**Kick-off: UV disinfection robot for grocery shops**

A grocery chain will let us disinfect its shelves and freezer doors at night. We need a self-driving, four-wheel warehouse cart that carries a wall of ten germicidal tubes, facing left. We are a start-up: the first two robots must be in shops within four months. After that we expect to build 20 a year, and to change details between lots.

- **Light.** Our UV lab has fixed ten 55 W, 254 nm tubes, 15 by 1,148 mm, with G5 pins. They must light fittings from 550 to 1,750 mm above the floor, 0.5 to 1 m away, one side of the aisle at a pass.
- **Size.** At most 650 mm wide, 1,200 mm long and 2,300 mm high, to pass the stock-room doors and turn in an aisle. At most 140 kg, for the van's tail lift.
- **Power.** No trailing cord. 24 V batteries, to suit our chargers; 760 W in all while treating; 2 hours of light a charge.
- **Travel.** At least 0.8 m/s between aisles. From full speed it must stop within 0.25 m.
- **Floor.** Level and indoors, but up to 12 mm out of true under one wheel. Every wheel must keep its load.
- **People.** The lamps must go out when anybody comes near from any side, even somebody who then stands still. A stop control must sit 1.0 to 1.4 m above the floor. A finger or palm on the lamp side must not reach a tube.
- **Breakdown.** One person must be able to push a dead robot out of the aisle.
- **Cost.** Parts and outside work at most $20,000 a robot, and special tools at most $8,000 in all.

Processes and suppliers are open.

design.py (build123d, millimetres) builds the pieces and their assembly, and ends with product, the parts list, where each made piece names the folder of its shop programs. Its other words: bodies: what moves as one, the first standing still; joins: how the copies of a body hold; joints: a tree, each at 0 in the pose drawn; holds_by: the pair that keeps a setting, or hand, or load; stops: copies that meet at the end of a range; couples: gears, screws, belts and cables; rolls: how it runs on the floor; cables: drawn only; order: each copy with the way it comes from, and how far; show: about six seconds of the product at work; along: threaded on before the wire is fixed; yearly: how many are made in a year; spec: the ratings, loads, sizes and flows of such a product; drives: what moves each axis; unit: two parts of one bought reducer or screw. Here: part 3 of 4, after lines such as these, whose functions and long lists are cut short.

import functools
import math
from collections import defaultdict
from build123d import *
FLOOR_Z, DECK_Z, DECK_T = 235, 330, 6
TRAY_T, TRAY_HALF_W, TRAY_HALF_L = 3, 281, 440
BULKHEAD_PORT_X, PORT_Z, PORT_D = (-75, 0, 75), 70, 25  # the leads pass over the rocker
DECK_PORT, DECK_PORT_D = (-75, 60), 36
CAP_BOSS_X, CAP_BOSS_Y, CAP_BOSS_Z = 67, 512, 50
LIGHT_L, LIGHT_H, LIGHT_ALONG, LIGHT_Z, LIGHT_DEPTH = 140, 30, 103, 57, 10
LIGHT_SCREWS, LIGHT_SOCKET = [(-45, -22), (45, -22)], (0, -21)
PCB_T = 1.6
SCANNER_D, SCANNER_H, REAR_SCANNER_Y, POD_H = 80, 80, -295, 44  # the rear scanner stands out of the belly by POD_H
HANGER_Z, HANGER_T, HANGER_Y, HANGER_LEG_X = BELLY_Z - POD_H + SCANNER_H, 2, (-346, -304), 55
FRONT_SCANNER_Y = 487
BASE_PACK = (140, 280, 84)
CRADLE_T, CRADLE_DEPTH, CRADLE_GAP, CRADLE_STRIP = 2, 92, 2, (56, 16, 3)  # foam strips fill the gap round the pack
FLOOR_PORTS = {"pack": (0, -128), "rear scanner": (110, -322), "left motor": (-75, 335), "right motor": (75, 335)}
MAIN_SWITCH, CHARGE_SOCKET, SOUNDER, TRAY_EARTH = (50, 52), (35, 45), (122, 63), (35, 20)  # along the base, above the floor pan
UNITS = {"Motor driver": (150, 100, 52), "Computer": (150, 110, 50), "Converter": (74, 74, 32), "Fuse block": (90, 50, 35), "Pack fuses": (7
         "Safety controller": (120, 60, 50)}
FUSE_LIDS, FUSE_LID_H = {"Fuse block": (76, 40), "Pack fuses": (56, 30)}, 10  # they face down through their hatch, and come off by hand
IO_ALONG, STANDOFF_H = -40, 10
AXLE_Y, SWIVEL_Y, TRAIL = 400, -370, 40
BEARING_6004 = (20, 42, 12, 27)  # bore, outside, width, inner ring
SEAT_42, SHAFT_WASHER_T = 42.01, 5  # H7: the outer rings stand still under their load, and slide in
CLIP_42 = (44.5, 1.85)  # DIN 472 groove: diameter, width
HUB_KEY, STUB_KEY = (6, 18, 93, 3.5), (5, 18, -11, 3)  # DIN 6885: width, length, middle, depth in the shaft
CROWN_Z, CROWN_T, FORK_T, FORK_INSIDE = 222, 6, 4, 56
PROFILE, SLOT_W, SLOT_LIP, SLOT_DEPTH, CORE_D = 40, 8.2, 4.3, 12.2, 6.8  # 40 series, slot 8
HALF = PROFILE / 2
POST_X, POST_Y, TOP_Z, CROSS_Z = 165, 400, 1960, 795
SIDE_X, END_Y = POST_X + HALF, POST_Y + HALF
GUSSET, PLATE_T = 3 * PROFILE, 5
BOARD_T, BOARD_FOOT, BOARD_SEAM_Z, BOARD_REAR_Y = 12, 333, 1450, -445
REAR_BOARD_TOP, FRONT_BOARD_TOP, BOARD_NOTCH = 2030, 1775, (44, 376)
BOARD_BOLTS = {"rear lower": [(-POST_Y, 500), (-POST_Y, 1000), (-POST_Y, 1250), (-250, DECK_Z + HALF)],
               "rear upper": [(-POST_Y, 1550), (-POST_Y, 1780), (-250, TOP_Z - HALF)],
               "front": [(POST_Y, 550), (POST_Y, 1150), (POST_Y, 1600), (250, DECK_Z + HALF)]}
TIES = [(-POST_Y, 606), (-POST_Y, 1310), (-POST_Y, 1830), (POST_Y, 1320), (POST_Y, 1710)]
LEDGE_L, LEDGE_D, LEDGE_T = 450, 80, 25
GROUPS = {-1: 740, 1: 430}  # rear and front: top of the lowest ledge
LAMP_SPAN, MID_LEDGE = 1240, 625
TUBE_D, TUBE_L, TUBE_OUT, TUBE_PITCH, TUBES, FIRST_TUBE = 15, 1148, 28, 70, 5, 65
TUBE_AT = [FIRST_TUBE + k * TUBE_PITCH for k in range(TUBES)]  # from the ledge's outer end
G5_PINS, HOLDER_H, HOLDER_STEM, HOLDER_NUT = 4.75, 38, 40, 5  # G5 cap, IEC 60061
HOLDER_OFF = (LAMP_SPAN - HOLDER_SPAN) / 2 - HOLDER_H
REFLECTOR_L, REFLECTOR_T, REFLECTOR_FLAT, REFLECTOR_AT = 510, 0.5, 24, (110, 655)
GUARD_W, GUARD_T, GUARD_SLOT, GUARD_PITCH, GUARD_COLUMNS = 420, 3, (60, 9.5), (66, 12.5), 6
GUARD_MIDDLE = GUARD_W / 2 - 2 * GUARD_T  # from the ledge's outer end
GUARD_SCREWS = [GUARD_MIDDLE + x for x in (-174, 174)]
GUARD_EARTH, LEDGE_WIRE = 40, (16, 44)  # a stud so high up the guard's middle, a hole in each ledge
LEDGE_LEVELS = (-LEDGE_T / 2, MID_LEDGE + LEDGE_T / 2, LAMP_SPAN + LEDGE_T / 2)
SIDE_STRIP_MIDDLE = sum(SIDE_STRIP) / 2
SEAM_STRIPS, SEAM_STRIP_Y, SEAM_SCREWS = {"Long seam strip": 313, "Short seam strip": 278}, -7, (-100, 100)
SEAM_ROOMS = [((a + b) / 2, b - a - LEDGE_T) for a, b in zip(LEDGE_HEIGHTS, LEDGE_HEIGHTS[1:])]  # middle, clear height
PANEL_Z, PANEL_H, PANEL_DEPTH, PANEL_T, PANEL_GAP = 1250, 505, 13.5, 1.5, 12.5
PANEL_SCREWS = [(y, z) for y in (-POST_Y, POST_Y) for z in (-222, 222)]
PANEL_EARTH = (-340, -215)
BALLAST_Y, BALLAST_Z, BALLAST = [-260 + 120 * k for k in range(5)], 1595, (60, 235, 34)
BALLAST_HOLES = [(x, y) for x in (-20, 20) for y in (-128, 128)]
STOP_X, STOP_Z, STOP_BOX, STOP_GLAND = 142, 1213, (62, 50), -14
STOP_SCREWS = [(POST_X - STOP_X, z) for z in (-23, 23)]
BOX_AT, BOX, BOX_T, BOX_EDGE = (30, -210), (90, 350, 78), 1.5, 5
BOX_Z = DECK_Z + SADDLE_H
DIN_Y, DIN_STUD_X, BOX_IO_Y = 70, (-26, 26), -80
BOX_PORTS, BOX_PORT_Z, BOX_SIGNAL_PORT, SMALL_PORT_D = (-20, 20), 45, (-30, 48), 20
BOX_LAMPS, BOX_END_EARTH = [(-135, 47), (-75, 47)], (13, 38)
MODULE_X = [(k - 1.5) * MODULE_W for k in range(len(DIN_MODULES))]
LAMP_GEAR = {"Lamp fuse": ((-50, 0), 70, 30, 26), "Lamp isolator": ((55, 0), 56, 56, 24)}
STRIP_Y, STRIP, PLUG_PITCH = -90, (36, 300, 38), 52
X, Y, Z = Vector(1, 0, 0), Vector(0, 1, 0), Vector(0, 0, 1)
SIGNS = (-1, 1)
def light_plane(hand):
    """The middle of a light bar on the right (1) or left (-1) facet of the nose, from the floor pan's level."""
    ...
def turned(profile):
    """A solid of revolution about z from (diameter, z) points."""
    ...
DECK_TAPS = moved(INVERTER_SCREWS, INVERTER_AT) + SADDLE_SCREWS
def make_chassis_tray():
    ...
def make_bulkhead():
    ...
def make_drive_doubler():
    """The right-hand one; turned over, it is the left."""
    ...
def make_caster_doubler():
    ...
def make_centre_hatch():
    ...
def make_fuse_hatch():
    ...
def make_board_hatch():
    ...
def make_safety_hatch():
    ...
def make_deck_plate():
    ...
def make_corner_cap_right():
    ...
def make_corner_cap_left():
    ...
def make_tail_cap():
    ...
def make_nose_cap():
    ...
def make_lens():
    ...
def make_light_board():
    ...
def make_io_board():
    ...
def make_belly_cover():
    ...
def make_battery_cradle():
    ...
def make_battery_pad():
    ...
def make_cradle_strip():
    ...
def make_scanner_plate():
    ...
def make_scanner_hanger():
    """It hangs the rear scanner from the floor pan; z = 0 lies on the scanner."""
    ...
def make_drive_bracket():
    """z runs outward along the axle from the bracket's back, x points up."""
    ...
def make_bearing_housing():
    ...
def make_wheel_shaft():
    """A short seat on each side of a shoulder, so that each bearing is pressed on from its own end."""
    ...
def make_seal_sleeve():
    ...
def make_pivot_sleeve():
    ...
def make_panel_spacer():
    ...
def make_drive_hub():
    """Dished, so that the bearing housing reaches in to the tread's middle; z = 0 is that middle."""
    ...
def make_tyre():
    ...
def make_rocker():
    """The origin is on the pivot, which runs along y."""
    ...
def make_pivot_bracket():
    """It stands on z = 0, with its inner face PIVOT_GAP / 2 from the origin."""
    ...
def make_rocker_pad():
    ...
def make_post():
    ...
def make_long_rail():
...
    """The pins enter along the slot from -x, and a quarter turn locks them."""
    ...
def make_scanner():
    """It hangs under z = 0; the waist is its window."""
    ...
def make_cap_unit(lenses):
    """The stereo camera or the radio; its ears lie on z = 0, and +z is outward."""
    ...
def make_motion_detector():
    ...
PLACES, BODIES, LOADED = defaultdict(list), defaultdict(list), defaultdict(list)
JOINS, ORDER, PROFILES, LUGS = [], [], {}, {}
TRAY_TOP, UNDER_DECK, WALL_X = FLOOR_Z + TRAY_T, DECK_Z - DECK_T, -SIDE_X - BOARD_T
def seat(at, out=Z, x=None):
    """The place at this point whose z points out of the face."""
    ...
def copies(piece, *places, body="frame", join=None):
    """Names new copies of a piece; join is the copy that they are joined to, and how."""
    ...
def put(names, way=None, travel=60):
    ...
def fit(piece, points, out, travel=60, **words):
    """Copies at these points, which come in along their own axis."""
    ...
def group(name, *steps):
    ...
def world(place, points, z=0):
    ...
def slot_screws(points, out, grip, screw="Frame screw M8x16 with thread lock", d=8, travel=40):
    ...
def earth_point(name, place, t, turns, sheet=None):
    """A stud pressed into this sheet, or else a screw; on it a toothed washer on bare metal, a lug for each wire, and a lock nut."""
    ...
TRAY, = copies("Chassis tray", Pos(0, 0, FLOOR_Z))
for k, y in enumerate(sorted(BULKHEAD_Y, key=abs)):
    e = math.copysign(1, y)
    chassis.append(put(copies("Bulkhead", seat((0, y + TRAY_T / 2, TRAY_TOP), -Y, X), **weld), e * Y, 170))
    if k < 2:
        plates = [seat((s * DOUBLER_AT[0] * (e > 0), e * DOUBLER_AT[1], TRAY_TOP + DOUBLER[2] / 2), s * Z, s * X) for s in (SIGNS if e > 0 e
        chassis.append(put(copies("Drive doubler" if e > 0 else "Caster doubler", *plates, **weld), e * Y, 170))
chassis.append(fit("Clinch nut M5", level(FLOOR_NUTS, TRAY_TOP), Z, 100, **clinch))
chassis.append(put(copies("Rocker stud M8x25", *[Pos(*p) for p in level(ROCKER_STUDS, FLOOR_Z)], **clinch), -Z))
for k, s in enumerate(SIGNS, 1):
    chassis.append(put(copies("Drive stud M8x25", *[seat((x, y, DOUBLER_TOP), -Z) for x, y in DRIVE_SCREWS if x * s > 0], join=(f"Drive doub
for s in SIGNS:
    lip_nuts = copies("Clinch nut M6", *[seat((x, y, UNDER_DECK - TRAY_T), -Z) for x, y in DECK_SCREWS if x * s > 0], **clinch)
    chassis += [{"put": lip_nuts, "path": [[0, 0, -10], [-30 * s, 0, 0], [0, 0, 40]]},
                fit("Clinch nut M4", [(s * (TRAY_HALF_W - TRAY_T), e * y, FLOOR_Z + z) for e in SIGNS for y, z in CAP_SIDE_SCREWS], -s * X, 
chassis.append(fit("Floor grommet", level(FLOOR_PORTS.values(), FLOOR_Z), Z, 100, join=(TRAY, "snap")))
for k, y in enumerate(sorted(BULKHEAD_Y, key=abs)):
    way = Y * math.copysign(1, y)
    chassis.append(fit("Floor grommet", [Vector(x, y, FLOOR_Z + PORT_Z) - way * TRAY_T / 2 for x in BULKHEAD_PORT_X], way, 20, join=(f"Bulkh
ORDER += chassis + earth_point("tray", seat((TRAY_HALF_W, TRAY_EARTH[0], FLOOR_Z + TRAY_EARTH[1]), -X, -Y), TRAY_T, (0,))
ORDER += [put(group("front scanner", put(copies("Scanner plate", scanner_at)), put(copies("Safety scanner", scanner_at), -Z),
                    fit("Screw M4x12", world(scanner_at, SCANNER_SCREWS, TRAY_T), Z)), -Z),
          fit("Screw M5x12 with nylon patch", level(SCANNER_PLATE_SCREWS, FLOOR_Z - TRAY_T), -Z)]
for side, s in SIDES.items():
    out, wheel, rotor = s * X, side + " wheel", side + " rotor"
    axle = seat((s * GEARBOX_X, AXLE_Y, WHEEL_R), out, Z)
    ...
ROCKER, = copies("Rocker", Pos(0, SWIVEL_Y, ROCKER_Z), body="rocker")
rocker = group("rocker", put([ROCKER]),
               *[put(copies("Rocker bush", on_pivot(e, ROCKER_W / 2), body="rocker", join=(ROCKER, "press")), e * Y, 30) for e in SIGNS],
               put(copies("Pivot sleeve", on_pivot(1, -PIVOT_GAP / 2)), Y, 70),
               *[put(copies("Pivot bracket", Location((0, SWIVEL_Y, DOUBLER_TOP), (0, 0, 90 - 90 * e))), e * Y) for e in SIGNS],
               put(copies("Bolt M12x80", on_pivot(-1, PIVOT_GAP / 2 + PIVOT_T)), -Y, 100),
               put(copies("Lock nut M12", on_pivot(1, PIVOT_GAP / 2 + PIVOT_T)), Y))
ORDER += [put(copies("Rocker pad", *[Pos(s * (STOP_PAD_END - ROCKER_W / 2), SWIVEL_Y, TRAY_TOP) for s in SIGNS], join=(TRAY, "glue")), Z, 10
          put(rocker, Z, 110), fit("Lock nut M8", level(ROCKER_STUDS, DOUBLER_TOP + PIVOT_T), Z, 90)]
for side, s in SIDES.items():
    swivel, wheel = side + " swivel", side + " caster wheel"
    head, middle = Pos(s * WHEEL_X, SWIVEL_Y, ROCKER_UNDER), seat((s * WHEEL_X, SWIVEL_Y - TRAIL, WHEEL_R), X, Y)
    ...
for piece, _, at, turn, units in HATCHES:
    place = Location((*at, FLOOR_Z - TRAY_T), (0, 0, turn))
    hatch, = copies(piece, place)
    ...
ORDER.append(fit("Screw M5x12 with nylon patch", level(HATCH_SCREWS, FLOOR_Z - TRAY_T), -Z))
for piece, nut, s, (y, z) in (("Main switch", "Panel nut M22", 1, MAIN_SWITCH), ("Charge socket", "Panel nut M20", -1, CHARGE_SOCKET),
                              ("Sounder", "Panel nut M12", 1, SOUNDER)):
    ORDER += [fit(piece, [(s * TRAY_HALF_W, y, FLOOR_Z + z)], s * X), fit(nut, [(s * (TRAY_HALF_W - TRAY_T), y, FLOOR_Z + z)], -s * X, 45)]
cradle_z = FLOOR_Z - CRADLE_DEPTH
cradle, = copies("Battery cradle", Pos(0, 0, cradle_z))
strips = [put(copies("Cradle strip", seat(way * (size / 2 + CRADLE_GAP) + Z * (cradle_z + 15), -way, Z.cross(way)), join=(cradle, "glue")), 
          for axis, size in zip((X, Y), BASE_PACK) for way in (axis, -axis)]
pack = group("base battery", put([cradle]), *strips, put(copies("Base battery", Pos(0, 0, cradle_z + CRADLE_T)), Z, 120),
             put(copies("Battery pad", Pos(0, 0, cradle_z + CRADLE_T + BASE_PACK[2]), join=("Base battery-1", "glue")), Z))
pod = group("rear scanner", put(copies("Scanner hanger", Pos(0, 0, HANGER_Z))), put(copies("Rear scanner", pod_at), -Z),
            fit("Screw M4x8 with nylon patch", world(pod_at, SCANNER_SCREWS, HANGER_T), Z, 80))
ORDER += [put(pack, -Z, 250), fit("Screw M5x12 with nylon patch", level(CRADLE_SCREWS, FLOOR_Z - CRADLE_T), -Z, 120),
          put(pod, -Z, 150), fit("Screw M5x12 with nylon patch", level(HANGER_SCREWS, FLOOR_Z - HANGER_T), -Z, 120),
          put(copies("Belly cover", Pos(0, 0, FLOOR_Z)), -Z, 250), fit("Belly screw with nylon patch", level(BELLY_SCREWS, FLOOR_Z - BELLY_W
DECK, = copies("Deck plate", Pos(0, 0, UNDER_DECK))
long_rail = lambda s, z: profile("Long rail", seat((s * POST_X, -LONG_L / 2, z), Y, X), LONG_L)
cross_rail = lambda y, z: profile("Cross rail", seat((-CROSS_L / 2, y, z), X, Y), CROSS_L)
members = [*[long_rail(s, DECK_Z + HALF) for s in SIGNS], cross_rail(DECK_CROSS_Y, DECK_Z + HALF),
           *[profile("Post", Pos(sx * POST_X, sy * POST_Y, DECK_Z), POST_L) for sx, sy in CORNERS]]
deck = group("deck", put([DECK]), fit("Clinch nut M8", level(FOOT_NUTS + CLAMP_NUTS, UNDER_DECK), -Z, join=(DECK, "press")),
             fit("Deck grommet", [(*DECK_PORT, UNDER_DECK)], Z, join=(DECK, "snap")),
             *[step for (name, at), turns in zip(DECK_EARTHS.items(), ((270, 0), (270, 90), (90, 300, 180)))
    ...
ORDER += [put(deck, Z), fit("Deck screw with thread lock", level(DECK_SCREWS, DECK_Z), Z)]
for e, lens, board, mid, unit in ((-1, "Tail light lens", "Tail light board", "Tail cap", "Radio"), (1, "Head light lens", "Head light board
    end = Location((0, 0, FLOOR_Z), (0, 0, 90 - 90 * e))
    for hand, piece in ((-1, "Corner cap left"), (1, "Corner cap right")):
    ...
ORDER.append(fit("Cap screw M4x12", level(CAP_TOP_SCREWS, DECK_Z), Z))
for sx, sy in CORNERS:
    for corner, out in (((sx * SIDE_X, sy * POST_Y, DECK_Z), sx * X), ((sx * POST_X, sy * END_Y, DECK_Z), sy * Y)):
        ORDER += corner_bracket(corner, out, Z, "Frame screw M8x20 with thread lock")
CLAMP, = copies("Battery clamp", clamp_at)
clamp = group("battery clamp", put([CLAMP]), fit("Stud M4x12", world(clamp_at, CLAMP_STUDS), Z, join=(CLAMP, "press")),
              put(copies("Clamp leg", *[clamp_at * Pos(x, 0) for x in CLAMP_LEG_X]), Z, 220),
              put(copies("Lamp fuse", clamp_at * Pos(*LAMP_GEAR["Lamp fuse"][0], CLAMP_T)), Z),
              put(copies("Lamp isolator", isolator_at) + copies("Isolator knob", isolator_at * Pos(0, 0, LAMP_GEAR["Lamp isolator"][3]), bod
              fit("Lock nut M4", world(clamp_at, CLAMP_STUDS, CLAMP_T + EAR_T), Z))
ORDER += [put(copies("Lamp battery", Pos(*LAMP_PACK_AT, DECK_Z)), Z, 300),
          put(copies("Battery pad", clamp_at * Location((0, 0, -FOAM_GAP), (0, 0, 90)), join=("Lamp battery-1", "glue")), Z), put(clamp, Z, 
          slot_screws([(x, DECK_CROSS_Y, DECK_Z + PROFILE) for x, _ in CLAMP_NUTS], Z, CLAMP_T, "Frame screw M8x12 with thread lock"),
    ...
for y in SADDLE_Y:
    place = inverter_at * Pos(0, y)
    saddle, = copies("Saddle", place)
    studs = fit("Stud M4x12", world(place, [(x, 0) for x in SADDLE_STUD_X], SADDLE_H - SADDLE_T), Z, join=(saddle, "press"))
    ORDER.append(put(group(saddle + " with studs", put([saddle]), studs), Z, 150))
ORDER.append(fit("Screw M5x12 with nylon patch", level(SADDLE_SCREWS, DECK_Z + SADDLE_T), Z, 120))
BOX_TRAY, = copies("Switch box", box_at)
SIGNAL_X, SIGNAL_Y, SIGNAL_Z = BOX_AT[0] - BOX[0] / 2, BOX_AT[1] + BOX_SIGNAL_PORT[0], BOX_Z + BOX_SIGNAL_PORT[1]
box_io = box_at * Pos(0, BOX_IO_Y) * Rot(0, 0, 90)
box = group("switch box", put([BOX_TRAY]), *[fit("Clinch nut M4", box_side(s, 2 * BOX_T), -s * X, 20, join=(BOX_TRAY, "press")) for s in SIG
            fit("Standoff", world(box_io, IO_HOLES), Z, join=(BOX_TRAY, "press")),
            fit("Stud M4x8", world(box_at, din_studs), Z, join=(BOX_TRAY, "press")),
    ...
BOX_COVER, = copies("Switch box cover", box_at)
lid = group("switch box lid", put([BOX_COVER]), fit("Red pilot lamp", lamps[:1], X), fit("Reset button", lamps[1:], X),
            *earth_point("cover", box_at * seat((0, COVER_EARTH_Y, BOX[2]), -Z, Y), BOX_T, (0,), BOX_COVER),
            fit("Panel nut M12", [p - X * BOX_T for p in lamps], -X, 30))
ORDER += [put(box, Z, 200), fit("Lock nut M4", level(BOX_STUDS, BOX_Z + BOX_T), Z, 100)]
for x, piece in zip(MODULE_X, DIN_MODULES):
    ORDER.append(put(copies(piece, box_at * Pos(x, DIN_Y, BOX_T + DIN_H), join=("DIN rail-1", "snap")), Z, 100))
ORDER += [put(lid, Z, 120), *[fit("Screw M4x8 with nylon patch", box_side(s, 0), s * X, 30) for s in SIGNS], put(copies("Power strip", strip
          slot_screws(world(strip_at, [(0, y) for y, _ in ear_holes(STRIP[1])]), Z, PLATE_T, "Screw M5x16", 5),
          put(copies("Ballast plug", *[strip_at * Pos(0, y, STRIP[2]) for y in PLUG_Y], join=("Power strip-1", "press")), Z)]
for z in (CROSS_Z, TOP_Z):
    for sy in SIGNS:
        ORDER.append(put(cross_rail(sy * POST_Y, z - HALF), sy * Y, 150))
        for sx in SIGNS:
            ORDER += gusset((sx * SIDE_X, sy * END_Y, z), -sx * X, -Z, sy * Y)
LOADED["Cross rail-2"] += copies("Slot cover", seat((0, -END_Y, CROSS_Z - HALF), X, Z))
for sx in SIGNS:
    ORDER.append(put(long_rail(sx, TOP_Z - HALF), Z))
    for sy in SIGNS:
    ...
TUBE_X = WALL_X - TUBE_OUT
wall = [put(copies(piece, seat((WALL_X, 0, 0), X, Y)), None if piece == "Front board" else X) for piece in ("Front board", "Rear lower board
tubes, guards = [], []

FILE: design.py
for g, z in GROUPS.items():
    ys = [along_wall(g, s) for s in TUBE_AT]
    for piece, height in zip(("End ledge", "Middle ledge", "End ledge"), LEDGE_LEVELS):
        wall.append(put(copies(piece, seat((WALL_X, g * END_Y, z + height), -g * Z, -g * Y)), -X, 100))
    guard_screws = [(along_wall(g, s), z + height) for s in GUARD_SCREWS for height in LEDGE_LEVELS]
    wall.append(fit("Wood insert M4", [(WALL_X - LEDGE_D, *p) for p in guard_screws], -X))
    side_x = WALL_X - SIDE_STRIP_MIDDLE
    wall += [put(copies("Side strip", seat((side_x, g * END_Y, z - LEDGE_T), g * Y, Z)), g * Y),
             fit("Ledge screw", [(side_x, g * (END_Y + BOARD_T), z + height) for height in LEDGE_LEVELS], g * Y)]
    for at, turns in zip(REFLECTOR_AT, ((0, 180, -35 * g), (0,))):  # the first lug points down
        place = seat((WALL_X, ys[TUBES // 2], z + at + REFLECTOR_L * (g > 0)), -X, g * Y)
        reflector, = copies("Reflector", place)
        earth = earth_point((g, at), place * reflector_earth().location * Rot(0, 0, 180 * (g < 0)), REFLECTOR_T, turns)
        wall.append(put(group(reflector + " earthed", put([reflector]), *earth), -X, 100))
    for height, way in ((z, Z), (z + LAMP_SPAN, -Z)):
        for y in ys:
            ledge = Vector(TUBE_X, y, height)
            holder, = copies("Lamp holder", seat(ledge + way * HOLDER_OFF, way, X))
            wall.append(put(group(holder + " with nut", put([holder]), put(copies("Holder nut", seat(ledge, way)), -way, 45)), way, 40))
        wall.append(fit("Holder nut", [Vector(TUBE_X, y, height) - way * LEDGE_T for y in ys], -way, 20))
    for y in ys:
        middle = (TUBE_X, y, z + HOLDER_OFF + HOLDER_H + TUBE_L / 2)  # it stands on its lower holder
        tubes.append({**put(copies("UV tube", Pos(*middle)), -X, 80), "turn": {"at": middle, "axis": [0, 0, 1], "angle": 90}})
    outside = WALL_X - LEDGE_D - GUARD_T
    foot = Vector(outside, along_wall(g, GUARD_MIDDLE), z - LEDGE_T)
    guard, = copies("Lamp guard", seat(foot, X, Y))
    earth = earth_point((g, "guard"), seat(foot + Z * GUARD_EARTH, X, g * Y), GUARD_T, (0,), guard)
    guards += [put(group(guard + " earthed", put([guard]), *earth), -X), fit("Screw M4x12", [(outside, *p) for p in guard_screws], -X)]
for middle, room in SEAM_ROOMS:
    piece = next(name for name, length in SEAM_STRIPS.items() if length < room)
    wall.append(put(copies(piece, seat((WALL_X, SEAM_STRIP_Y, middle), -Y, Z)), -X, 100))
wall += [fit("Ledge screw", [(-SIDE_X, y, z) for y, z in WALL_SCREWS], X), fit("Reflector screw", [(WALL_X - REFLECTOR_T, y, z) for y, z in WALL_PILOTS], -X, 100)]
bolts = [(-SIDE_X, y, z) for points in BOARD_BOLTS.values() for y, z in points]
ORDER += [put(group("lamp wall", *wall), -X, 150), slot_screws(bolts, -X, BOARD_T, "Wall screw with thread lock", travel=120)]
for y, z in TIES:
    tie = copies("Cable tie", Location((-POST_X - BOARD_T / 2, y, z), (0, 0, 180 * (y > 0))), join=("Post-3" if y > 0 else "Post-1", "tie"))
    ORDER.append({"put": tie, "in_place": "tied"})

# ---------------------------------------------------------------- ballast panel, stop button, detectors
PANEL_X = SIDE_X + PANEL_GAP + PANEL_T
ballasts = [seat((PANEL_X - PANEL_T, y, BALLAST_Z), -X, -Y) for y in BALLAST_Y]
panel_at = seat((PANEL_X, 0, PANEL_Z + PANEL_H / 2), -X, -Y)
feet = [(SIDE_X, y, PANEL_Z + PANEL_H / 2 + z) for y, z in PANEL_SCREWS]
panel = group("ballast panel", put(copies("Ballast panel", panel_at)), *earth_point("panel", panel_at * Pos(*PANEL_EARTH), PANEL_T, (90,), "Ballast panel-1"),
              put(copies("Panel spacer", *[seat(p, X) for p in feet], join=("Ballast panel-1", "glue")), -X), put(copies("Ballast", *ballasts), -X),
              fit("Screw M4x12", [p for b in ballasts for p in world(b, BALLAST_HOLES, -PANEL_T)], X),
              fit("Lock nut M4", [p for b in ballasts for p in world(b, BALLAST_HOLES, 1)], -X))
stop_at = seat((STOP_X, -END_Y, STOP_Z), -Y, X)
STOP_STROKE = 5
ORDER += [put(panel, X, 100), slot_screws(feet, X, PANEL_GAP + PANEL_T, "Frame screw M8x25 with thread lock"),
          put(copies("Stop button box", stop_at) + copies("Stop button", stop_at * Pos(0, 0, STOP_BOX[1] + 8 + STOP_STROKE), body="stop button"), -Y),
          slot_screws(world(stop_at, STOP_SCREWS), -Y, PLATE_T, "Screw M5x16", 5, 90)]
DETECTORS = [((0, -END_Y), -Y), ((SIDE_X, -265), X), ((0, END_Y), Y), ((-SIDE_X, 200), -X)]
for at, out in DETECTORS:
    place = seat((*at, TOP_Z - HALF), out, Z.cross(out))
    ORDER += [put(copies("Motion detector", place), out), slot_screws(world(place, [(26, 0)]), out, PLATE_T, "Screw M5x16", 5)]
ORDER += tubes + guards

# ================================================================ cables
# Base rail, 24 V 30 A: 20 Ah pack > 40 A pack fuse > main switch > fuse block, in 6 mm2. Its 30 A way feeds the motor driver (2 x 12 A at peak) in 4 mm2,
#   which has a power and Hall cable to each motor and a lead to each encoder; its 10 A way feeds the converter in 1.5 mm2, its 5 A way the safety controller,
#   and its 3 A way the base I/O board.
# 12 V 10 A: converter > computer, which feeds and reads the stereo camera and the radio, reads the rear scanner, and commands driver and I/O boards over RS-485.
# Base I/O board: output 1 is the sounder, which warns before the lamps strike and while it backs up; 3 and 4 light the tail and head bars; input 1 is the
#   charge socket's pilot pin.
# Charging, on four power poles of the socket: 15 A fuse > base pack in 2.5 mm2; 25 A fuse > lamp pack in 4 mm2. Each pack has its own minus lead.
# Lamp rail, 24 V 50 A: 80 Ah pack > 50 A fuse > isolator > inverter, in 10 mm2. 120 V 6 A: inverter > residual-current breaker > two contactors in
#   series, both poles > power strip > five ballasts. Each tube has a two-core PTFE lead from its ballast to its top holder, and one to its bottom holder.
# Earth, in 2.5 mm2: inverter > deck; deck > ballast panel, chassis tray, the three deck rails and a post, and from that through bare gussets and toothed
#   slot nuts to the whole tower; deck > each lower reflector > the upper one, and its guard; both cords' earth cores > switch box > its cover.
# Stopping, on the base rail alone: the safety controller reads, on two channels each, the stop button, the radio stop, both scanners (which it feeds), the
#   wheels' encoders through the driver, and the brake levers' switches. Its outputs hold the driver's torque-off inputs up and feed both poles of both brakes
#   (0.4 A each), so that any stop or loss of power applies them: 0.15 m from 1 m/s. Stop button and radio stop latch until the blue button or the radio
#   resets them; a scanner's stop ends by itself 2 s after its field is clear. Backing and turning are held to 0.3 m/s at the tail.
# Lamp interlock, on the coil supply: the opening contacts of the four detectors and the controller's lamp permit, in series on two channels > safety relay
#   > both contactor coils, whose mirror contacts it checks. It is reset through the controller, by radio. The box's I/O board reads the relay, can only open
#   the coils' return, and lights the red lamp and the blue button.
# The leads of each hatch are long enough for it to drop 80 mm, those of the switch box's cover for it to be laid beside the box.
BLACK_LEAD, RED_LEAD, VIOLET_LEAD, GREY_LEAD, EARTH_LEAD = "black rubber", "#c8321e plastic", "#5a4aa8 plastic", "#b8b4aa plastic", "#7fa82a plastic"
CABLES = []


def cable(d, finish, *corners, radius=None):
    """A cable on the frame along these corners, each rounded to the radius, or as far as its legs allow."""
    points = [Vector(p) for p in corners]
    legs = [b - a for a, b in zip(points, points[1:])]
    wants = [0, *[(radius or 5 * d) * math.tan(math.radians(a.get_angle(b)) / 2) for a, b in zip(legs, legs[1:])], 0]
    shares = [min(1, leg.length / max(a + b, 1e-6)) for leg, a, b in zip(legs, wants, wants[1:])]
    backs = [want * min(shares[max(k - 1, 0):k + 1]) for k, want in enumerate(wants)]
    through = []
    for k, leg in enumerate(legs):
        way = leg.normalized()
        for at in (points[k] + way * backs[k], points[k + 1] - way * backs[k + 1]):
            if not through or (at - Vector(through[-1][1])).length > 1:
                through.append(["frame", [round(v, 2) for v in at], [round(v, 4) for v in way]])
    CABLES.append({"d": d, "finish": finish, "through": through})


def onto(board, x, y, lift):
    """The last two corners of a lead that comes down on a socket of an I/O board."""
    return world(board, [(x, y)], PCB_T + lift) + world(board, [(x, y)], PCB_T)


# sockets on the I/O board: middle and poles
IO_SOCKETS = {"supply": ((-32, 27), 2), "bus": ((-32, -27), 3), "link": ((-16, -27), 3), "inputs": ((22, -27), 6),
              **{f"out {k + 1}": ((-6 + 13 * k, 27), 2) for k in range(4)}}
BOX_BOARD = box_io * Pos(0, 0, STANDOFF_H)
base_socket = lambda name, lift: onto(BASE_BOARD, *IO_SOCKETS[name][0], lift)
box_socket = lambda name, lift: onto(BOX_BOARD, *IO_SOCKETS[name][0], lift)
RUN, EARTH_D = FLOOR_Z + PORT_Z, 3.5
PORT_X, PORT_Y = DECK_PORT


def on_top(name, x, y, z):
    """The first two corners of a lead that rises from the top of a unit to the height z."""
    return [(x, y, FLOOR_Z + UNITS[name][2]), (x, y, z)]


def on_end(s, y, low, z):
    """The first three corners of a lead that leaves the left or right end of the driver or the computer, and rises inside the hatch's opening."""
    end = s * UNITS["Computer"][0] / 2
    return [(end, y, low), (end + s * 30, y, low), (end + s * 30, y, z)]


def by_port(x, e, dx, dz):
    """The two corners by which a lead passes outward through a port of the front (1) or rear (-1) inner bulkhead."""
    return [(x + dx, e * y, RUN + dz) for y in (276, 320)]


def by_deck(k, low, high):
    """The two corners by which the k-th of six leads rises through the deck."""
    return [(PORT_X + 9 * math.cos(k * math.pi / 3), PORT_Y + 9 * math.sin(k * math.pi / 3), z) for z in (low, high)]


def into_box(k):
    """The two corners by which the k-th of four leads passes the switch box's side grommet."""
    y, z = SIGNAL_Y + 4 * math.cos(k * math.pi / 2), SIGNAL_Z + 4 * math.sin(k * math.pi / 2)
    return [(SIGNAL_X - 30 - 6 * k, y, z), (SIGNAL_X + 22, y, z)]


# ---------------------------------------------------------------- in the base
fuses, ways, safety = (functools.partial(on_top, name) for name in ("Pack fuses", "Fuse block", "Safety controller"))
PACK_Y, PACK_TOP, SOCKET_X = FLOOR_PORTS["pack"][1], cradle_z + CRADLE_T + BASE_PACK[2], 30 - TRAY_HALF_W
cable(6, RED_LEAD, (4, PACK_Y, PACK_TOP), (4, PACK_Y, 262), (150, PACK_Y, 262), (160, -270, 284), (211, -270, 284), *fuses(211, -215, 284)[::-1])
cable(6, BLACK_LEAD, (-4, PACK_Y, PACK_TOP), (-4, PACK_Y, 272), (120, -120, 272), (175, -150, 296), (236, -150, 296), *ways(236, -95, 296)[::-1])
cable(6, RED_LEAD, *fuses(221, -165, 305), (262, -120, 305), (262, -20, 305), (200, 5, 300), (200, 46, 291), (239, 46, 291))
cable(6, RED_LEAD, (239, 54, 283), (160, 54, 283), (160, 12, 283), (236, 20, 292), *ways(236, -25, 292)[::-1])
cable(4.2, RED_LEAD, (SOCKET_X, 29, 280), (-150, 29, 280), (-110, -80, 284), (140, -105, 284), (150, -282, 295), (231, -282, 295), *fuses(231, -215, 295)[::-1])
cable(4.2, BLACK_LEAD, (SOCKET_X, 33, 274), (-145, 33, 274), (-104, -72, 279), (130, -95, 279), (175, -125, 288), *ways(221, -97, 288)[::-1])
for k, colour in enumerate((RED_LEAD, BLACK_LEAD)):
    cable(5, colour, *ways(204, -24 - 9 * k, 290), (150 - 7 * k, -24 - 9 * k, 290), (150 - 7 * k, 90, 270), (150 - 7 * k, 176 - 8 * k, 284),
          *on_end(1, 176 - 8 * k, 250, 284)[::-1])
cable(7, BLACK_LEAD, *ways(204, -88, 298), (150, -60, 298), (-130, -50, 298), (-150, -270, 298), (-221, -270, 298), *on_top("Converter", -221, -223, 298)[::-1])
cable(7, BLACK_LEAD, *on_top("Converter", -221, -157, 308), (-170, -130, 308), (-160, -240, 308), *on_end(-1, -240, 256, 308)[::-1])
cable(5, BLACK_LEAD, *ways(221, -50, 312), (180, 0, 312), (140, 90, 312), (236, 100, 312), *safety(236, 140, 312)[::-1])
cable(4, BLACK_LEAD, *ways(204, -60, 284), (165, -45, 284), (120, -20, 256), (-130, -20, 256), (-175, -130, 280), *base_socket("supply", 38))
cable(3, GREY_LEAD, (SOCKET_X, 33, 286), (-170, 33, 286), (-170, -130, 290), (-240, -125, 290), *base_socket("inputs", 46))
cable(3, BLACK_LEAD, *base_socket("out 1", 62)[::-1], (-150, 100, 316), (200, 110, 318), (230, SOUNDER[0], FLOOR_Z + SOUNDER[1]), (TRAY_HALF_W - 18, SOUNDER[0], FLOOR_Z + SOUNDER[1]))
cable(4, GREY_LEAD, *on_end(-1, -170, 262, 290), (-120, 10, 268), (-235, 10, 268), *base_socket("bus", 28))
cable(4, GREY_LEAD, *on_end(-1, -180, 262, 291), (-160, -140, 291), (-165, 0, 264), (-150, 170, 284), *on_end(-1, 170, 256, 284)[::-1])
cable(5, GREY_LEAD, *on_end(1, 250, 252, 284), (150, 286, 284), (206, 286, 303), *safety(206, 240, 303)[::-1])
for k, s in enumerate(SIGNS):
    x, y = FLOOR_PORTS["right motor"]
    cable(7, BLACK_LEAD, *on_end(s, 200, 254, 302), (s * 165, 200, 302), (s * 165, 262, 302), (s * (x - 4), 262, RUN - 3), (s * (x - 4), y - 3, RUN - 3),
          (s * (x - 4), y - 3, 140), (s * (x - 4), 388, 140), radius=24)
    cable(4, GREY_LEAD, *on_end(s, 225, 262, 293), (s * 150, 225, 293), (s * 150, 276, 293), by_port(s * x, 1, s * 5, 0)[0], (s * (x + 5), y, RUN), (s * (x + 5), y, 200),
          (s * 17, AXLE_Y, 170), (s * 17, AXLE_Y, 123))
    cable(4, BLACK_LEAD, *safety(236, 220 + 20 * k, 316 - 5 * k), (170, 170 + 20 * k, 316 - 5 * k), (s * x, 235, 316 - 5 * k), by_port(s * x, 1, 0, 6)[0], (s * x, y + 6, RUN + 6),
          (s * x, y + 6, 205), (s * 34, AXLE_Y, 180), (s * 34, AXLE_Y, 132))

for e, name in ((-1, "out 3"), (1, "out 4")):
    for s in SIGNS:
        light = Location((0, 0, FLOOR_Z), (0, 0, 90 - 90 * e)) * light_plane(e * s).location
        lead, socket = (world(light, [LIGHT_SOCKET], -LIGHT_DEPTH - PCB_T - lift)[0] for lift in (20, 0))
        cable(3, BLACK_LEAD, *base_socket(name, 64 + 2 * s)[::-1], (s * 5 - 30, e * 20 - 20, 308 + 2 * s), *by_port(0, e, s * 5, 3),
              (s * 75, e * 405, RUN), (s * 75, e * 462, RUN), lead, socket)
CAP_UNIT = CAP_BOSS_Y - 16, FLOOR_Z + CAP_BOSS_Z  # the back of the camera and of the radio
to_cap = lambda e, dx, dz: [(dx, e * 456, RUN + dz), (dx - 6, e * 476, CAP_UNIT[1] + dz), (dx - 6, e * CAP_UNIT[0], CAP_UNIT[1] + dz)]
cable(4, GREY_LEAD, *on_end(1, -170, 262, 292), (20, -100, 292), (-20, 130, 296), *by_port(0, 1, -4, -4), *to_cap(1, -4, -4))
cable(4, GREY_LEAD, *on_end(-1, -200, 262, 297), (-60, -165, 297), (-4, -200, 297), *by_port(0, -1, -4, -4), *to_cap(-1, -4, -4))
cable(3, GREY_LEAD, *safety(236, 180, 306), (120, 110, 306), (100, -150, 312), *by_port(0, -1, 0, 7), *to_cap(-1, 0, 7))
cable(5, BLACK_LEAD, *safety(206, 215, 308), (120, 160, 308), (4, 210, 301), *by_port(0, 1, 4, -4), (4, FRONT_SCANNER_Y - 3, RUN - 4), (4, FRONT_SCANNER_Y - 3, FLOOR_Z - TRAY_T))
for d, s, end in ((5, 1, [(130, -150, 305), (130, 100, 301), *safety(236, 160, 303)[::-1]]), (4, -1, [(140, -250, 295), (140, -200, 295), *on_end(1, -200, 262, 295)[::-1]])):
    x, y = FLOOR_PORTS["rear scanner"]
    cable(d, BLACK_LEAD, (3 * s, REAR_SCANNER_Y, HANGER_Z), (3 * s, REAR_SCANNER_Y, 198 - 3 * s), (70, REAR_SCANNER_Y, 198 - 3 * s), (x + 4 * s, y, 198 - 3 * s),
          (x + 4 * s, y, RUN + 3 * s), (75, y, RUN + 3 * s), by_port(75, -1, 0, 3 * s)[0], *end)

# ---------------------------------------------------------------- between base, deck and switch box
RELAY_X, MODULE_Y = BOX_AT[0] + MODULE_X[0], BOX_AT[1] + DIN_Y - 42
to_relay = lambda dx, z: [(RELAY_X + dx, MODULE_Y - 20, z), (RELAY_X + dx, MODULE_Y, z)]
cable(4, BLACK_LEAD, *base_socket("link", 58)[::-1], (-200, 60, 302), *by_deck(3, 302, 460), *into_box(2), *box_socket("link", 34))
cable(5, GREY_LEAD, *safety(206, 140, 302), (190, 70, 298), *by_deck(0, 298, 470), *into_box(0), *to_relay(4, 460))
cable(5, RED_LEAD, (SOCKET_X, 40, 284), (-200, 40, 284), *by_deck(2, 284, 480), (-80, 150, 545), (-80, 240, 545))
cable(5, BLACK_LEAD, (SOCKET_X, 40, 276), (-200, 40, 276), *by_deck(1, 276, 410), (130, 110, 440), (130, 160, 470), (130, 199, 470))
cable(EARTH_D, EARTH_LEAD, *LUGS["frame"][2], (-20, 50, 362), *by_deck(5, 250, 362)[::-1], (170, -5, 250), (250, -5, 255), *LUGS["tray"][0][::-1])
BOX_REAR, LAMP_BACK = BOX_AT[1] - BOX[1] / 2, BOX_AT[0] + BOX[0] / 2 - 18
cable(2, GREY_LEAD, *[(x, BOX_AT[1] + BOX_LAMPS[1][0], BOX_Z + BOX_LAMPS[1][1] + 4) for x in (LAMP_BACK, 46)], (46, -330, 472), (20, -330, 472), (20, -250, 474), *to_relay(6, 452))
for k, (y, z) in enumerate(BOX_LAMPS):
    for s, colour in zip(SIGNS, (RED_LEAD, BLACK_LEAD)):
        (u, v), _ = IO_SOCKETS[f"out {k + 3}"]
        turn = BOX_REAR + 28 + 6 * k + s
        cable(1.6, colour, *[(x, BOX_AT[1] + y + 2.5 * s, BOX_Z + z) for x in (LAMP_BACK, 42 - 6 * k + s)], (42 - 6 * k + s, turn, 446), (-7 + 3 * k, turn, 446),
              *onto(BOX_BOARD, u + 1.25 * s, v, 26 + 3 * k))
cable(3, BLACK_LEAD, *to_relay(-5, 464)[::-1], (-4, -225, 482), (-4, -300, 482), *box_socket("supply", 52))
cable(2, GREY_LEAD, *to_relay(0, 443)[::-1], (30, -225, 452), *box_socket("inputs", 22))
for k, x in enumerate((39, 57)):  # contactor coils and mirror contacts
    cable(2, BLACK_LEAD, (x, -182, 445), (x, -215, 445), (20, -255, 455), *box_socket(f"out {k + 1}", 25))
    cable(3, RED_LEAD, (k * 6, -182, 436), (k * 6, -205 - 6 * k, 436), (x, -205 - 6 * k, 436), (x, -182, 436))
for z, colour in ((458, BLACK_LEAD), (463, GREY_LEAD)):  # live and neutral: breaker > contactor > contactor
    cable(3, colour, (19, -182, z), (19, -196, z), (41, -196, z), (41, -182, z))
    cable(3, colour, (39, -98, z - 20), (39, -86, z - 20), (70, -86, z - 20), (70, -140, z), (70, -208, z), (52, -208, z), (52, -182, z))
for (end, corner), x in zip(LUGS["box"], BOX_PORTS):  # the cords' earth cores, 1.5 mm2
    cable(3, EARTH_LEAD, end, corner, Vector(corner.X, corner.Y, BOX_Z + BOX_PORT_Z), *[(BOX_AT[0] + x, y, BOX_Z + BOX_PORT_Z) for y in (-58, -44)])
end, corner = LUGS["box end"][0]
cable(EARTH_D, EARTH_LEAD, end, corner, (corner.X, corner.Y, 488), (4, -215, 488), (52, -215, 488), (52, -270, 488), *LUGS["cover"][0][::-1])

# ---------------------------------------------------------------- on the deck
cable(8, RED_LEAD, (136, 300, 470), (182, 300, 470), (176, 320, 572), (60, 335, 560), (-58, 335, 546), (-58, 270, 546), radius=45)
cable(8, RED_LEAD, (-58, 240, 545), (-58, 190, 545), (32, 190, 545), (32, 227, 545), radius=30)
cable(8, RED_LEAD, (62, 227, 545), (62, 180, 545), (165, 130, 520), (150, 60, 410), (90, 30, 385), (90, -29, 385), radius=50)
cable(8, BLACK_LEAD, (136, 210, 470), (185, 210, 470), (180, 110, 420), (50, 50, 385), (50, -29, 385), radius=45)
cable(EARTH_D, EARTH_LEAD, (-80, -29, 360), (-80, -5, 360), (-20, 10, 340), *LUGS["deck"][0][::-1])
cable(EARTH_D, EARTH_LEAD, *LUGS["deck"][1], (50, 85, 360), (110, 100, 380), (POST_X - 25, 170, 380), (POST_X - 25, 330, 378), (POST_X, 365, 378), (POST_X, POST_Y - 12, 400),
      (POST_X, POST_Y - 12, 1330), (POST_X, 362, 1360), *LUGS["panel"][0][::-1])  # to the ballast panel, in the post's slot
for a, b, via in ((LUGS["frame"][0], LUGS["cross rail"][0], [(85, 110, 346)]), (LUGS["cross rail"][1], LUGS["left rail"][0], [(-120, 110, 350)]),
                  (LUGS["frame"][1], LUGS["right rail"][0], []), (LUGS["right rail"][1], LUGS["post"][0], [(139, -320, 350)])):
    cable(EARTH_D, EARTH_LEAD, *a, *via, *b[::-1])
hank = [(x + 4 * k, y - 9 * k, z + 8 * k) for k in range(3) for x, y, z in ((-55, -320, 426), (-55, -130, 424), (-135, -130, 432), (-135, -320, 440))]  # the cord's spare length
cable(7, BLACK_LEAD, (-65, -427, 385), (-65, -475, 395), (-125, -450, 470), (-110, -370, 440), *hank,
      (-70, -340, 500), (-60, 40, 500), (10, 40, 463), (10, -60, 463), (21, -80, 458), (21, -98, 458), radius=40)
cable(3, BLACK_LEAD, (-25, -433, 385), (-25, -462, 395), (-90, -440, 450), (-125, -360, 520), (-130, -320, 570), (-110, -230, 550), (-100, -240, 470), *into_box(1), *to_relay(-1, 464), radius=25)
cable(7, BLACK_LEAD, (57, -98, 450), (57, -80, 452), (50, -60, 463), (50, 30, 463), (70, 90, 530), (-100, 120, 540), (-120, 0, 530), (0, 20, 545), (-30, 130, 470),
      (-POST_X, 120, 392), (-POST_X, STRIP_Y + STRIP[1] / 2, 392), radius=50)
INSIDE, OUTSIDE, AHEAD, BEHIND = POST_X - HALF - 7, SIDE_X + 7, HALF - POST_Y + 8, -END_Y - 7  # the stop button's lead winds down round its post
cable(4, GREY_LEAD, *[(STOP_X + STOP_GLAND, y, STOP_Z) for y in (24 - END_Y, -366)], (160, -366, 1080), (OUTSIDE, AHEAD, 960), (OUTSIDE, BEHIND, 890), (INSIDE, BEHIND, 835),
      (INSIDE, AHEAD, 806), (INSIDE, AHEAD, 740), (OUTSIDE, AHEAD, 715), (OUTSIDE, BEHIND, 668), (INSIDE, BEHIND, 606), (INSIDE, AHEAD, 560), (INSIDE, AHEAD, 470), (INSIDE, BEHIND, 420),
      (OUTSIDE, BEHIND, 445), (OUTSIDE + 12, -POST_Y, 490), (OUTSIDE, AHEAD + 6, 520), (130, -330, 440), (100, -40, 425), (-40, 20, 400), *by_deck(4, 292, 400)[::-1],
      (160, 80, 292), (180, 160, 299), *safety(206, 165, 299)[::-1], radius=14)

# ---------------------------------------------------------------- up the tower
BALLAST_TOP, BALLAST_X = BALLAST_Z + BALLAST[1] / 2, PANEL_X - PANEL_T - BALLAST[2] + 8
BUNDLE_X, BUNDLE_Y = -160, -75


def to_ballast(y, lift):
    return [(BALLAST_X - 45, y, BALLAST_TOP + lift), (BALLAST_X, y, BALLAST_TOP + lift), (BALLAST_X, y, BALLAST_TOP)]


def bundle(k, dx=0, dy=0):
    """The k-th of the five cords and two bunches of leads that rise tied together; they part a little between the ties."""
    a, r = k * math.pi / 3, 8.5 * (k < 6)
    at = lambda x, y, z, spread=1: (x + dx + spread * r * math.cos(a), y + dy + spread * r * math.sin(a), z)
    return [at(BUNDLE_X, BUNDLE_Y, 660), at(BUNDLE_X + 5, BUNDLE_Y, 830, 1.7), at(BUNDLE_X, BUNDLE_Y, 1010), at(BUNDLE_X + 14, BUNDLE_Y, 1170, 2.8),
            at(BUNDLE_X, BUNDLE_Y, 1290), at(BUNDLE_X + 12, BUNDLE_Y + 10, 1385 - 2 * r * math.cos(a), 1.6), at(-45, -30, 1420 - r * math.cos(a)), at(25, -20, 1570)]


for k, (plug, y) in enumerate(zip(PLUG_Y, BALLAST_Y)):
    top = (-POST_X, STRIP_Y + plug - 3, DECK_Z + PROFILE + STRIP[2] + 70)
    cable(6, BLACK_LEAD, top, (top[0] + 10, top[1] + plug / 3, top[2] + 55), *bundle(k), *to_ballast(y - 18, 50), radius=120)
for g, z in GROUPS.items():
    ys = [along_wall(g, s) for s in TUBE_AT]
    top, bottom = z + LAMP_SPAN - HOLDER_OFF + HOLDER_STEM, z + HOLDER_OFF - HOLDER_STEM
    over = (REAR_BOARD_TOP if g < 0 else FRONT_BOARD_TOP) + 18
    for k, y in enumerate(ys):
        n = k if g < 0 else 2 * TUBES - 1 - k
        gather = (70, -150 + 5 * k, 1850 + 4 * k) if g < 0 else (-40, 170 - 5 * k, 1775 + 4 * k)
        cable(3, RED_LEAD if g < 0 else VIOLET_LEAD, (TUBE_X, y, top), (TUBE_X, y, over), (-130, y * 0.7 + g * 50, over), gather, *to_ballast(BALLAST_Y[n // 2] + 8 * (n % 2), 36), radius=30)
        u, v = 2.8 * math.cos(k * math.pi / 3), 2.8 * math.sin(k * math.pi / 3)
        hole = (LOOM_HOLES[0][0] + u, LOOM_HOLES[0][1] + v)
        start = ([(TUBE_X, y, 625), (-172, y / 2 - 75, 595), (BUNDLE_X + u, BUNDLE_Y - 12 + v, 600)] if g < 0 else
                 [(TUBE_X, y, hole[1]), *[(TUBE_X + 10, *hole)] * (y != LOOM_HOLES[0][0]), (-160 + v, *hole), (-160 + v, 130 + u, 520)])
        cable(3, BLACK_LEAD, (TUBE_X, y, bottom), *start, *bundle(5 + (g > 0), u, v), *to_ballast(BALLAST_Y[n // 2] + 16 + 6 * (n % 2), 44), radius=40)
    lower, upper = (LUGS[g, at] for at in REFLECTOR_AT)  # earth wires
    wire = lambda height: (WALL_X - LEDGE_WIRE[1], along_wall(g, LEDGE_WIRE[0]), z + height)
    cable(EARTH_D, EARTH_LEAD, *upper[0], wire(MID_LEDGE + 3 * LEDGE_T), wire(MID_LEDGE - 2 * LEDGE_T), *lower[1][::-1])
    behind_guard = lambda s, height: (WALL_X - LEDGE_D + 14, along_wall(g, s), z + height)
    cable(EARTH_D, EARTH_LEAD, *lower[0], behind_guard(40, 200), behind_guard(40, 10), *LUGS[g, "guard"][0][::-1])  # it hangs free, so that the guard can be set aside
    down = ([wire(-60), (-215, -368, 660), (-175, -368, 650), (-175, -372, 392), (-136, -330, 380), (-136, -60, 342)] if g < 0 else
            [wire(-55), (-245, 175, 374), (-215, 147, 374.8), (-160, 147, 374.8), (-134, 100, 378)])
    cable(EARTH_D, EARTH_LEAD, *lower[2], wire(250), *down, *LUGS["lamp wall"][g > 0][::-1])
for z in (660, 1010, 1290):  # ties round the bundle
    cable(2.5, BLACK_LEAD, *[(BUNDLE_X + 14 * u, BUNDLE_Y + 14 * v, z) for u, v in ((1, 0), (1, 1), (-1, 1), (-1, -1), (1, -1), (1, -0.1))])
ABOVE = TOP_Z + 14
stems = [Vector(*at, TOP_Z - 2) + out * 8 for at, out in DETECTORS]
for (a, b), via in zip(zip(stems, stems[1:]), ([(120, -370)], [(POST_X, -200), (POST_X, 330)], [(-120, 370)])):  # detectors, in a chain
    cable(3, BLACK_LEAD, a, (a.X, a.Y, ABOVE), *[(*p, TOP_Z + 4) for p in via], (b.X, b.Y, ABOVE), b)
cable(4, BLACK_LEAD, stems[0], (0, stems[0].Y, ABOVE + 4), (40, -368, ABOVE + 4), (135, -372, 1880), (150, -374, 1700), (150, -374, 900), (150, -366, 600), (60, -340, 530),
      (-50, -300, 510), (-95, -240, 490), *into_box(3), *to_relay(-2, 451))

# ================================================================ the robot
if __name__ == "__main__":
    def each(name, piece):
        return [place * piece for place in PLACES[name]]

    assembly = Compound(children=[
        *each("Chassis tray", make_chassis_tray()),  # Chassis tray
        *each("Bulkhead", make_bulkhead()),  # Bulkhead
        *each("Drive doubler", make_drive_doubler()),  # Drive doubler
        *each("Caster doubler", make_caster_doubler()),  # Caster doubler
        *each("Centre hatch", make_centre_hatch()),  # Centre hatch
        *each("Fuse hatch", make_fuse_hatch()),  # Fuse hatch
        *each("Board hatch", make_board_hatch()),  # Board hatch
        *each("Safety hatch", make_safety_hatch()),  # Safety hatch
        *each("Deck plate", make_deck_plate()),  # Deck plate
        *each("Corner cap left", make_corner_cap_left()),  # Corner cap left
        *each("Corner cap right", make_corner_cap_right()),  # Corner cap right
        *each("Tail cap", make_tail_cap()),  # Tail cap
        *each("Nose cap", make_nose_cap()),  # Nose cap
        *each("Tail light lens", make_lens()),  # Tail light lens
        *each("Head light lens", make_lens()),  # Head light lens
        *each("Tail light board", make_light_board()),  # Tail light board
        *each("Head light board", make_light_board()),  # Head light board
        *each("IO board", make_io_board()),  # IO board
        *each("Belly cover", make_belly_cover()),  # Belly cover
        *each("Battery cradle", make_battery_cradle()),  # Battery cradle
        *each("Battery pad", make_battery_pad()),  # Battery pad
        *each("Cradle strip", make_cradle_strip()),  # Cradle strip
        *each("Scanner plate", make_scanner_plate()),  # Scanner plate
        *each("Scanner hanger", make_scanner_hanger()),  # Scanner hanger
        *each("Drive bracket", make_drive_bracket()),  # Drive bracket
        *each("Bearing housing", make_bearing_housing()),  # Bearing housing
        *each("Wheel shaft", make_wheel_shaft()),  # Wheel shaft
        *each("Seal sleeve", make_seal_sleeve()),  # Seal sleeve
        *each("Pivot sleeve", make_pivot_sleeve()),  # Pivot sleeve
        *each("Panel spacer", make_panel_spacer()),  # Panel spacer
        *each("Drive hub", make_drive_hub()),  # Drive hub
        *each("Tyre", make_tyre()),  # Tyre
        *each("Rocker", make_rocker()),  # Rocker
        *each("Pivot bracket", make_pivot_bracket()),  # Pivot bracket
        *each("Rocker pad", make_rocker_pad()),  # Rocker pad
        *each("Post", make_post()),  # Post
        *each("Long rail", make_long_rail()),  # Long rail
        *each("Cross rail", make_cross_rail()),  # Cross rail
        *each("Gusset", make_gusset()),  # Gusset
        *each("Corner bracket", make_corner_bracket()),  # Corner bracket
        *each("Slot cover", make_slot_cover()),  # Slot cover
        *each("Rear lower board", make_rear_lower_board()),  # Rear lower board
        *each("Rear upper board", make_rear_upper_board()),  # Rear upper board
        *each("Front board", make_front_board()),  # Front board
        *each("End ledge", make_end_ledge()),  # End ledge
        *each("Middle ledge", make_middle_ledge()),  # Middle ledge
        *each("Side strip", make_side_strip()),  # Side strip
        *each("Long seam strip", make_long_seam_strip()),  # Long seam strip
        *each("Short seam strip", make_short_seam_strip()),  # Short seam strip
        *each("Reflector", make_reflector()),  # Reflector
        *each("Lamp guard", make_lamp_guard()),  # Lamp guard
        *each("Ballast panel", make_ballast_panel()),  # Ballast panel
        *each("Switch box", make_switch_box()),  # Switch box
        *each("Switch box cover", make_switch_box_cover()),  # Switch box cover
        *each("Saddle", make_saddle()),  # Saddle
        *each("Battery clamp", make_battery_clamp()),  # Battery clamp
        *each("Clamp leg", make_clamp_leg()),  # Clamp leg
        *each("Gearbox", make_gearbox()),  # Gearbox
        *each("Gearbox output", make_gearbox_output()),  # Gearbox output
        *each("Motor stator", make_motor_stator()),  # Motor stator
        *each("Motor rotor", make_motor_rotor()),  # Motor rotor
        *each("Motor brake", make_motor_brake()),  # Motor brake
        *each("Brake lever", make_brake_lever()),  # Brake lever
        *each("Motor encoder", make_motor_encoder()),  # Motor encoder
        *each("Caster race", make_caster_race()),  # Caster race
        *each("Caster fork", make_caster_fork()),  # Caster fork
        *each("Caster hub", make_caster_hub()),  # Caster hub
        *each("Caster tyre", make_tyre()),  # Caster tyre
        *each("Caster axle tube", make_ring(20, 12.2, FORK_INSIDE)),  # Caster axle tube
        *each("Rocker bush", make_bush()),  # Rocker bush
        *each("Bearing 6004 inner ring", make_ring(BEARING_6004[3], BEARING_6004[0], BEARING_6004[2])),  # Bearing 6004 inner ring
        *each("Bearing 6004 outer ring", make_ring(BEARING_6004[1], BEARING_6004[3] + 0.4, BEARING_6004[2])),  # Bearing 6004 outer ring
        *each("Circlip 42", make_circlip(CLIP_42[0], 37, 1.75)),  # Circlip 42
        *each("Lip seal", make_lip_seal()),  # Lip seal
        *each("Hub key", make_key(*HUB_KEY[:2])),  # Hub key
        *each("Gearbox key", make_key(*STUB_KEY[:2])),  # Gearbox key
        *each("Base battery", make_block(*BASE_PACK)),  # Base battery
        *each("Lamp battery", make_lamp_battery()),  # Lamp battery
        *each("Motor driver", make_unit(*UNITS["Motor driver"], fins=9)),  # Motor driver
        *each("Computer", make_unit(*UNITS["Computer"], fins=8)),  # Computer
        *each("Converter", make_unit(*UNITS["Converter"], fins=4)),  # Converter
        *each("Safety controller", make_unit(*UNITS["Safety controller"])),  # Safety controller
        *each("Fuse block", make_unit(*UNITS["Fuse block"], lid=FUSE_LIDS["Fuse block"])),  # Fuse block
        *each("Main switch", make_panel_device(22, 48, 12, 42)),  # Main switch
        *each("Pack fuses", make_unit(*UNITS["Pack fuses"], lid=FUSE_LIDS["Pack fuses"])),  # Pack fuses
        *each("Charge socket", make_panel_device(20, 30, 8, 30)),  # Charge socket
        *each("Sounder", make_panel_device(12, 16, 3, 18)),  # Sounder
        *each("Panel nut M22", make_nut(22, 27, 5)),  # Panel nut M22
        *each("Panel nut M20", make_nut(20, 25, 4)),  # Panel nut M20
        *each("Panel nut M12", make_nut(12, 15, 3)),  # Panel nut M12
        *each("Safety scanner", make_scanner()),  # Safety scanner
        *each("Rear scanner", make_scanner()),  # Rear scanner
        *each("Stereo camera", make_cap_unit(True)),  # Stereo camera
        *each("Radio", make_cap_unit(False)),  # Radio
        *each("Motion detector", make_motion_detector()),  # Motion detector
        *each("Inverter", make_inverter()),  # Inverter
        *each("Inverter plug", make_plug(30, 32, 32)),  # Inverter plug
        *each("Coil supply", make_plug(34, 36, 38)),  # Coil supply
        *each("Ballast plug", make_plug(34, 44, 70)),  # Ballast plug
        *each("Power strip", make_power_strip()),  # Power strip
        *each("Lamp fuse", make_unit(*LAMP_GEAR["Lamp fuse"][1:])),  # Lamp fuse
        *each("Lamp isolator", make_unit(*LAMP_GEAR["Lamp isolator"][1:])),  # Lamp isolator
        *each("Isolator knob", make_isolator_knob()),  # Isolator knob
        *each("DIN rail", make_din_rail()),  # DIN rail
        *each("Safety relay", make_din_module()),  # Safety relay
        *each("Breaker", make_din_module(70, toggle=True)),  # Breaker
        *each("Contactor", make_din_module()),  # Contactor
        *each("Red pilot lamp", make_panel_device(12, 18, 5, 18)),  # Red pilot lamp
        *each("Reset button", make_panel_device(12, 26, 7, 18)),  # Reset button
        *each("Stop button box", make_stop_box()),  # Stop button box
        *each("Stop button", make_stop_button()),  # Stop button
        *each("Ballast", make_ballast()),  # Ballast
        *each("UV tube", make_uv_tube()),  # UV tube
        *each("Lamp holder", make_lamp_holder()),  # Lamp holder
        *each("Floor grommet", make_grommet(PORT_D, TRAY_T)),  # Floor grommet
        *each("Deck grommet", make_grommet(DECK_PORT_D, DECK_T)),  # Deck grommet
        *each("Box grommet", make_grommet(SMALL_PORT_D, BOX_T)),  # Box grommet
        *each("Cable gland", make_gland()),  # Cable gland
        *each("Gland nut", make_nut(20, 26, 5)),  # Gland nut
        *each("Earth stud", make_stud(5, 20)),  # Earth stud
        *each("Earth screw", make_screw("button", 5, 16)),  # Earth screw
        *each("Toothed lock washer", make_ring(10, 5.3, 1)),  # Toothed lock washer
        *each("Earth lug", make_ring_lug(5)),  # Earth lug
        *each("Earth nut", make_nut(5, 8, 4.7, 1.5)),  # Earth nut
        *each("Frame earth screw", make_screw("button", 8, 12)),  # Frame earth screw
        *each("Frame earth washer", make_ring(15, 8.4, 1)),  # Frame earth washer
        *each("Frame earth lug", make_ring_lug(8)),  # Frame earth lug
        *each("Cable tie", make_cable_tie()),  # Cable tie

        *each("Slot nut M8", make_slot_nut(8)),  # Slot nut M8
        *each("Slot nut M5", make_slot_nut(5)),  # Slot nut M5
        *each("Frame screw M8x12 with thread lock", make_screw("button", 8, 12)),  # Frame screw M8x12 with thread lock
        *each("Frame screw M8x16 with thread lock", make_screw("button", 8, 16)),  # Frame screw M8x16 with thread lock
        *each("Frame screw M8x20 with thread lock", make_screw("button", 8, 20)),  # Frame screw M8x20 with thread lock
        *each("Frame screw M8x25 with thread lock", make_screw("button", 8, 25)),  # Frame screw M8x25 with thread lock
        *each("Gearbox screw with thread lock", make_screw("cap", 6, 25)),  # Gearbox screw with thread lock
        *each("Caster screw with thread lock", make_screw("cap", 16, 50)),  # Caster screw with thread lock
        *each("Bolt M12x80", make_bolt(12, 80, 18, 7.5)),  # Bolt M12x80
        *each("Wall screw with thread lock", make_washer_screw(8, 25, 16, 1.6)),  # Wall screw with thread lock
        *each("Belly screw with nylon patch", make_washer_screw(5, 12, 10, 1)),  # Belly screw with nylon patch
        *each("Deck screw with thread lock", make_screw("countersunk", 6, 16)),  # Deck screw with thread lock
        *each("Cap screw M4x12", make_screw("countersunk", 4, 12)),  # Cap screw M4x12
        *each("Screw M5x12 with nylon patch", make_screw("button", 5, 12)),  # Screw M5x12 with nylon patch
        *each("Screw M5x16", make_screw("button", 5, 16)),  # Screw M5x16
        *each("Screw M4x8 with nylon patch", make_screw("button", 4, 8)),  # Screw M4x8 with nylon patch
        *each("Screw M4x12", make_screw("button", 4, 12)),  # Screw M4x12
        *each("Board screw M3x6", make_screw("pan", 3, 6)),  # Board screw M3x6
        *each("Light screw", make_tapping_screw(2.9, 9.5)),  # Light screw
        *each("Reflector screw", make_tapping_screw(3.5, 9.5)),  # Reflector screw
        *each("Tapping screw 3.5x16", make_tapping_screw(3.5, 16)),  # Tapping screw 3.5x16
        *each("Ledge screw", make_tapping_screw(4, 35, countersunk=True)),  # Ledge screw
        *each("Dome nut with thread lock", make_nut(12, 18, 9.6, 5.9, dome=True)),  # Dome nut with thread lock
        *each("Lock nut M12", make_nut(12, 18, 10.8, 3.6)),  # Lock nut M12
        *each("Lock nut M8", make_nut(8, 13, 6.8, 2.4)),  # Lock nut M8
        *each("Lock nut M4", make_nut(4, 7, 3.2, 1.8)),  # Lock nut M4
        *each("Holder nut", make_nut(10, 16, HOLDER_NUT)),  # Holder nut
        *each("Shaft washer", make_ring(35, 13, SHAFT_WASHER_T)),  # Shaft washer
        *each("Axle washer", make_ring(24, 13, 2.5)),  # Axle washer
        *each("Clinch nut M4", make_clinch_nut(4)),  # Clinch nut M4
        *each("Clinch nut M5", make_clinch_nut(5)),  # Clinch nut M5
        *each("Clinch nut M6", make_clinch_nut(6)),  # Clinch nut M6
        *each("Clinch nut M8", make_clinch_nut(8)),  # Clinch nut M8
        *each("Standoff", make_ring(4.2, 3, STANDOFF_H)),  # Standoff
        *each("Drive stud M8x25", make_stud(8, 25)),  # Drive stud M8x25
        *each("Rocker stud M8x25", make_stud(8, 25)),  # Rocker stud M8x25
        *each("Stud M4x12", make_stud(4, 12)),  # Stud M4x12
        *each("Stud M4x8", make_stud(4, 8)),  # Stud M4x8
        *each("Cap insert", turned([(4, -6), (5, -6), (5, 0), (4, 0)])),  # Cap insert
        *each("Wood insert M4", make_wood_insert()),  # Wood insert M4
    ])

BLACK, BLACK_PLASTIC, BLACK_ANODISED, INVERTER_GREY = "#1c1b1d paint", "#1c1b1d plastic", "#1c1b1d anodised", "#6b675f paint"
GEARMOTOR = "planetary gearmotor: brushless motor 24 V 150 W 2000 rpm with Hall sensors, two-stage planetary gearbox 20:1, spring brake 1 N m with latching hand release and its switch, encoder 1024 lines"
STOP_STATION, ISOLATOR = "emergency stop button, 40 mm, two opening contacts, in its box", "battery isolator switch 32 V 100 A"
SCANNER = "safety laser scanner 24 V 4 W, 270 degrees"
CASTER = "swivel caster bracket with bolt hole for M16, double ball race, for a 200 mm wheel, 245 high, 200 kg"
CASTER_WHEEL = "wheel 200 x 50, elastic rubber on an aluminium centre, with ball bearings and axle tube, 200 kg"
PITCH = {4: 0.7, 5: 0.8, 6: 1, 16: 2}


def made(material, finish, **words):
    return {"material": material, "finish": finish, **words}


def unit(name, grams, finish=BLACK_PLASTIC, material="PC-ABS V0", **words):
    return {"bought": name, "grams": grams, "finish": finish, "material": material, **words}


def thread(d, pitch, z0, z1, male=False, at=(0, 0)):
    return [{"male": male, "d": d, "pitch": pitch, "from": [*at, z0], "to": [*at, z1]}]


def tapped(d, points, z0, z1):
    return [t for at in points for t in thread(d, PITCH[d], z0, z1, at=at)]


PIECES = {
    "Chassis tray": made("aluminium 5052-H32", BLACK),
    "Bulkhead": made("aluminium 5052-H32", BLACK),
    "Drive doubler": made("aluminium 5052-H32", BLACK),
    "Caster doubler": made("aluminium 5052-H32", BLACK),
    "Centre hatch": made("aluminium 5052-H32", BLACK),
    "Fuse hatch": made("aluminium 5052-H32", BLACK),
    "Board hatch": made("aluminium 5052-H32", BLACK),
    "Safety hatch": made("aluminium 5052-H32", BLACK),
    "Deck plate": made("aluminium 6061-T6", BLACK, threads=tapped(5, DECK_TAPS, DECK_T, 0)),
    "Corner cap left": made("PA12", BLACK_PLASTIC),
    "Corner cap right": made("PA12", BLACK_PLASTIC),
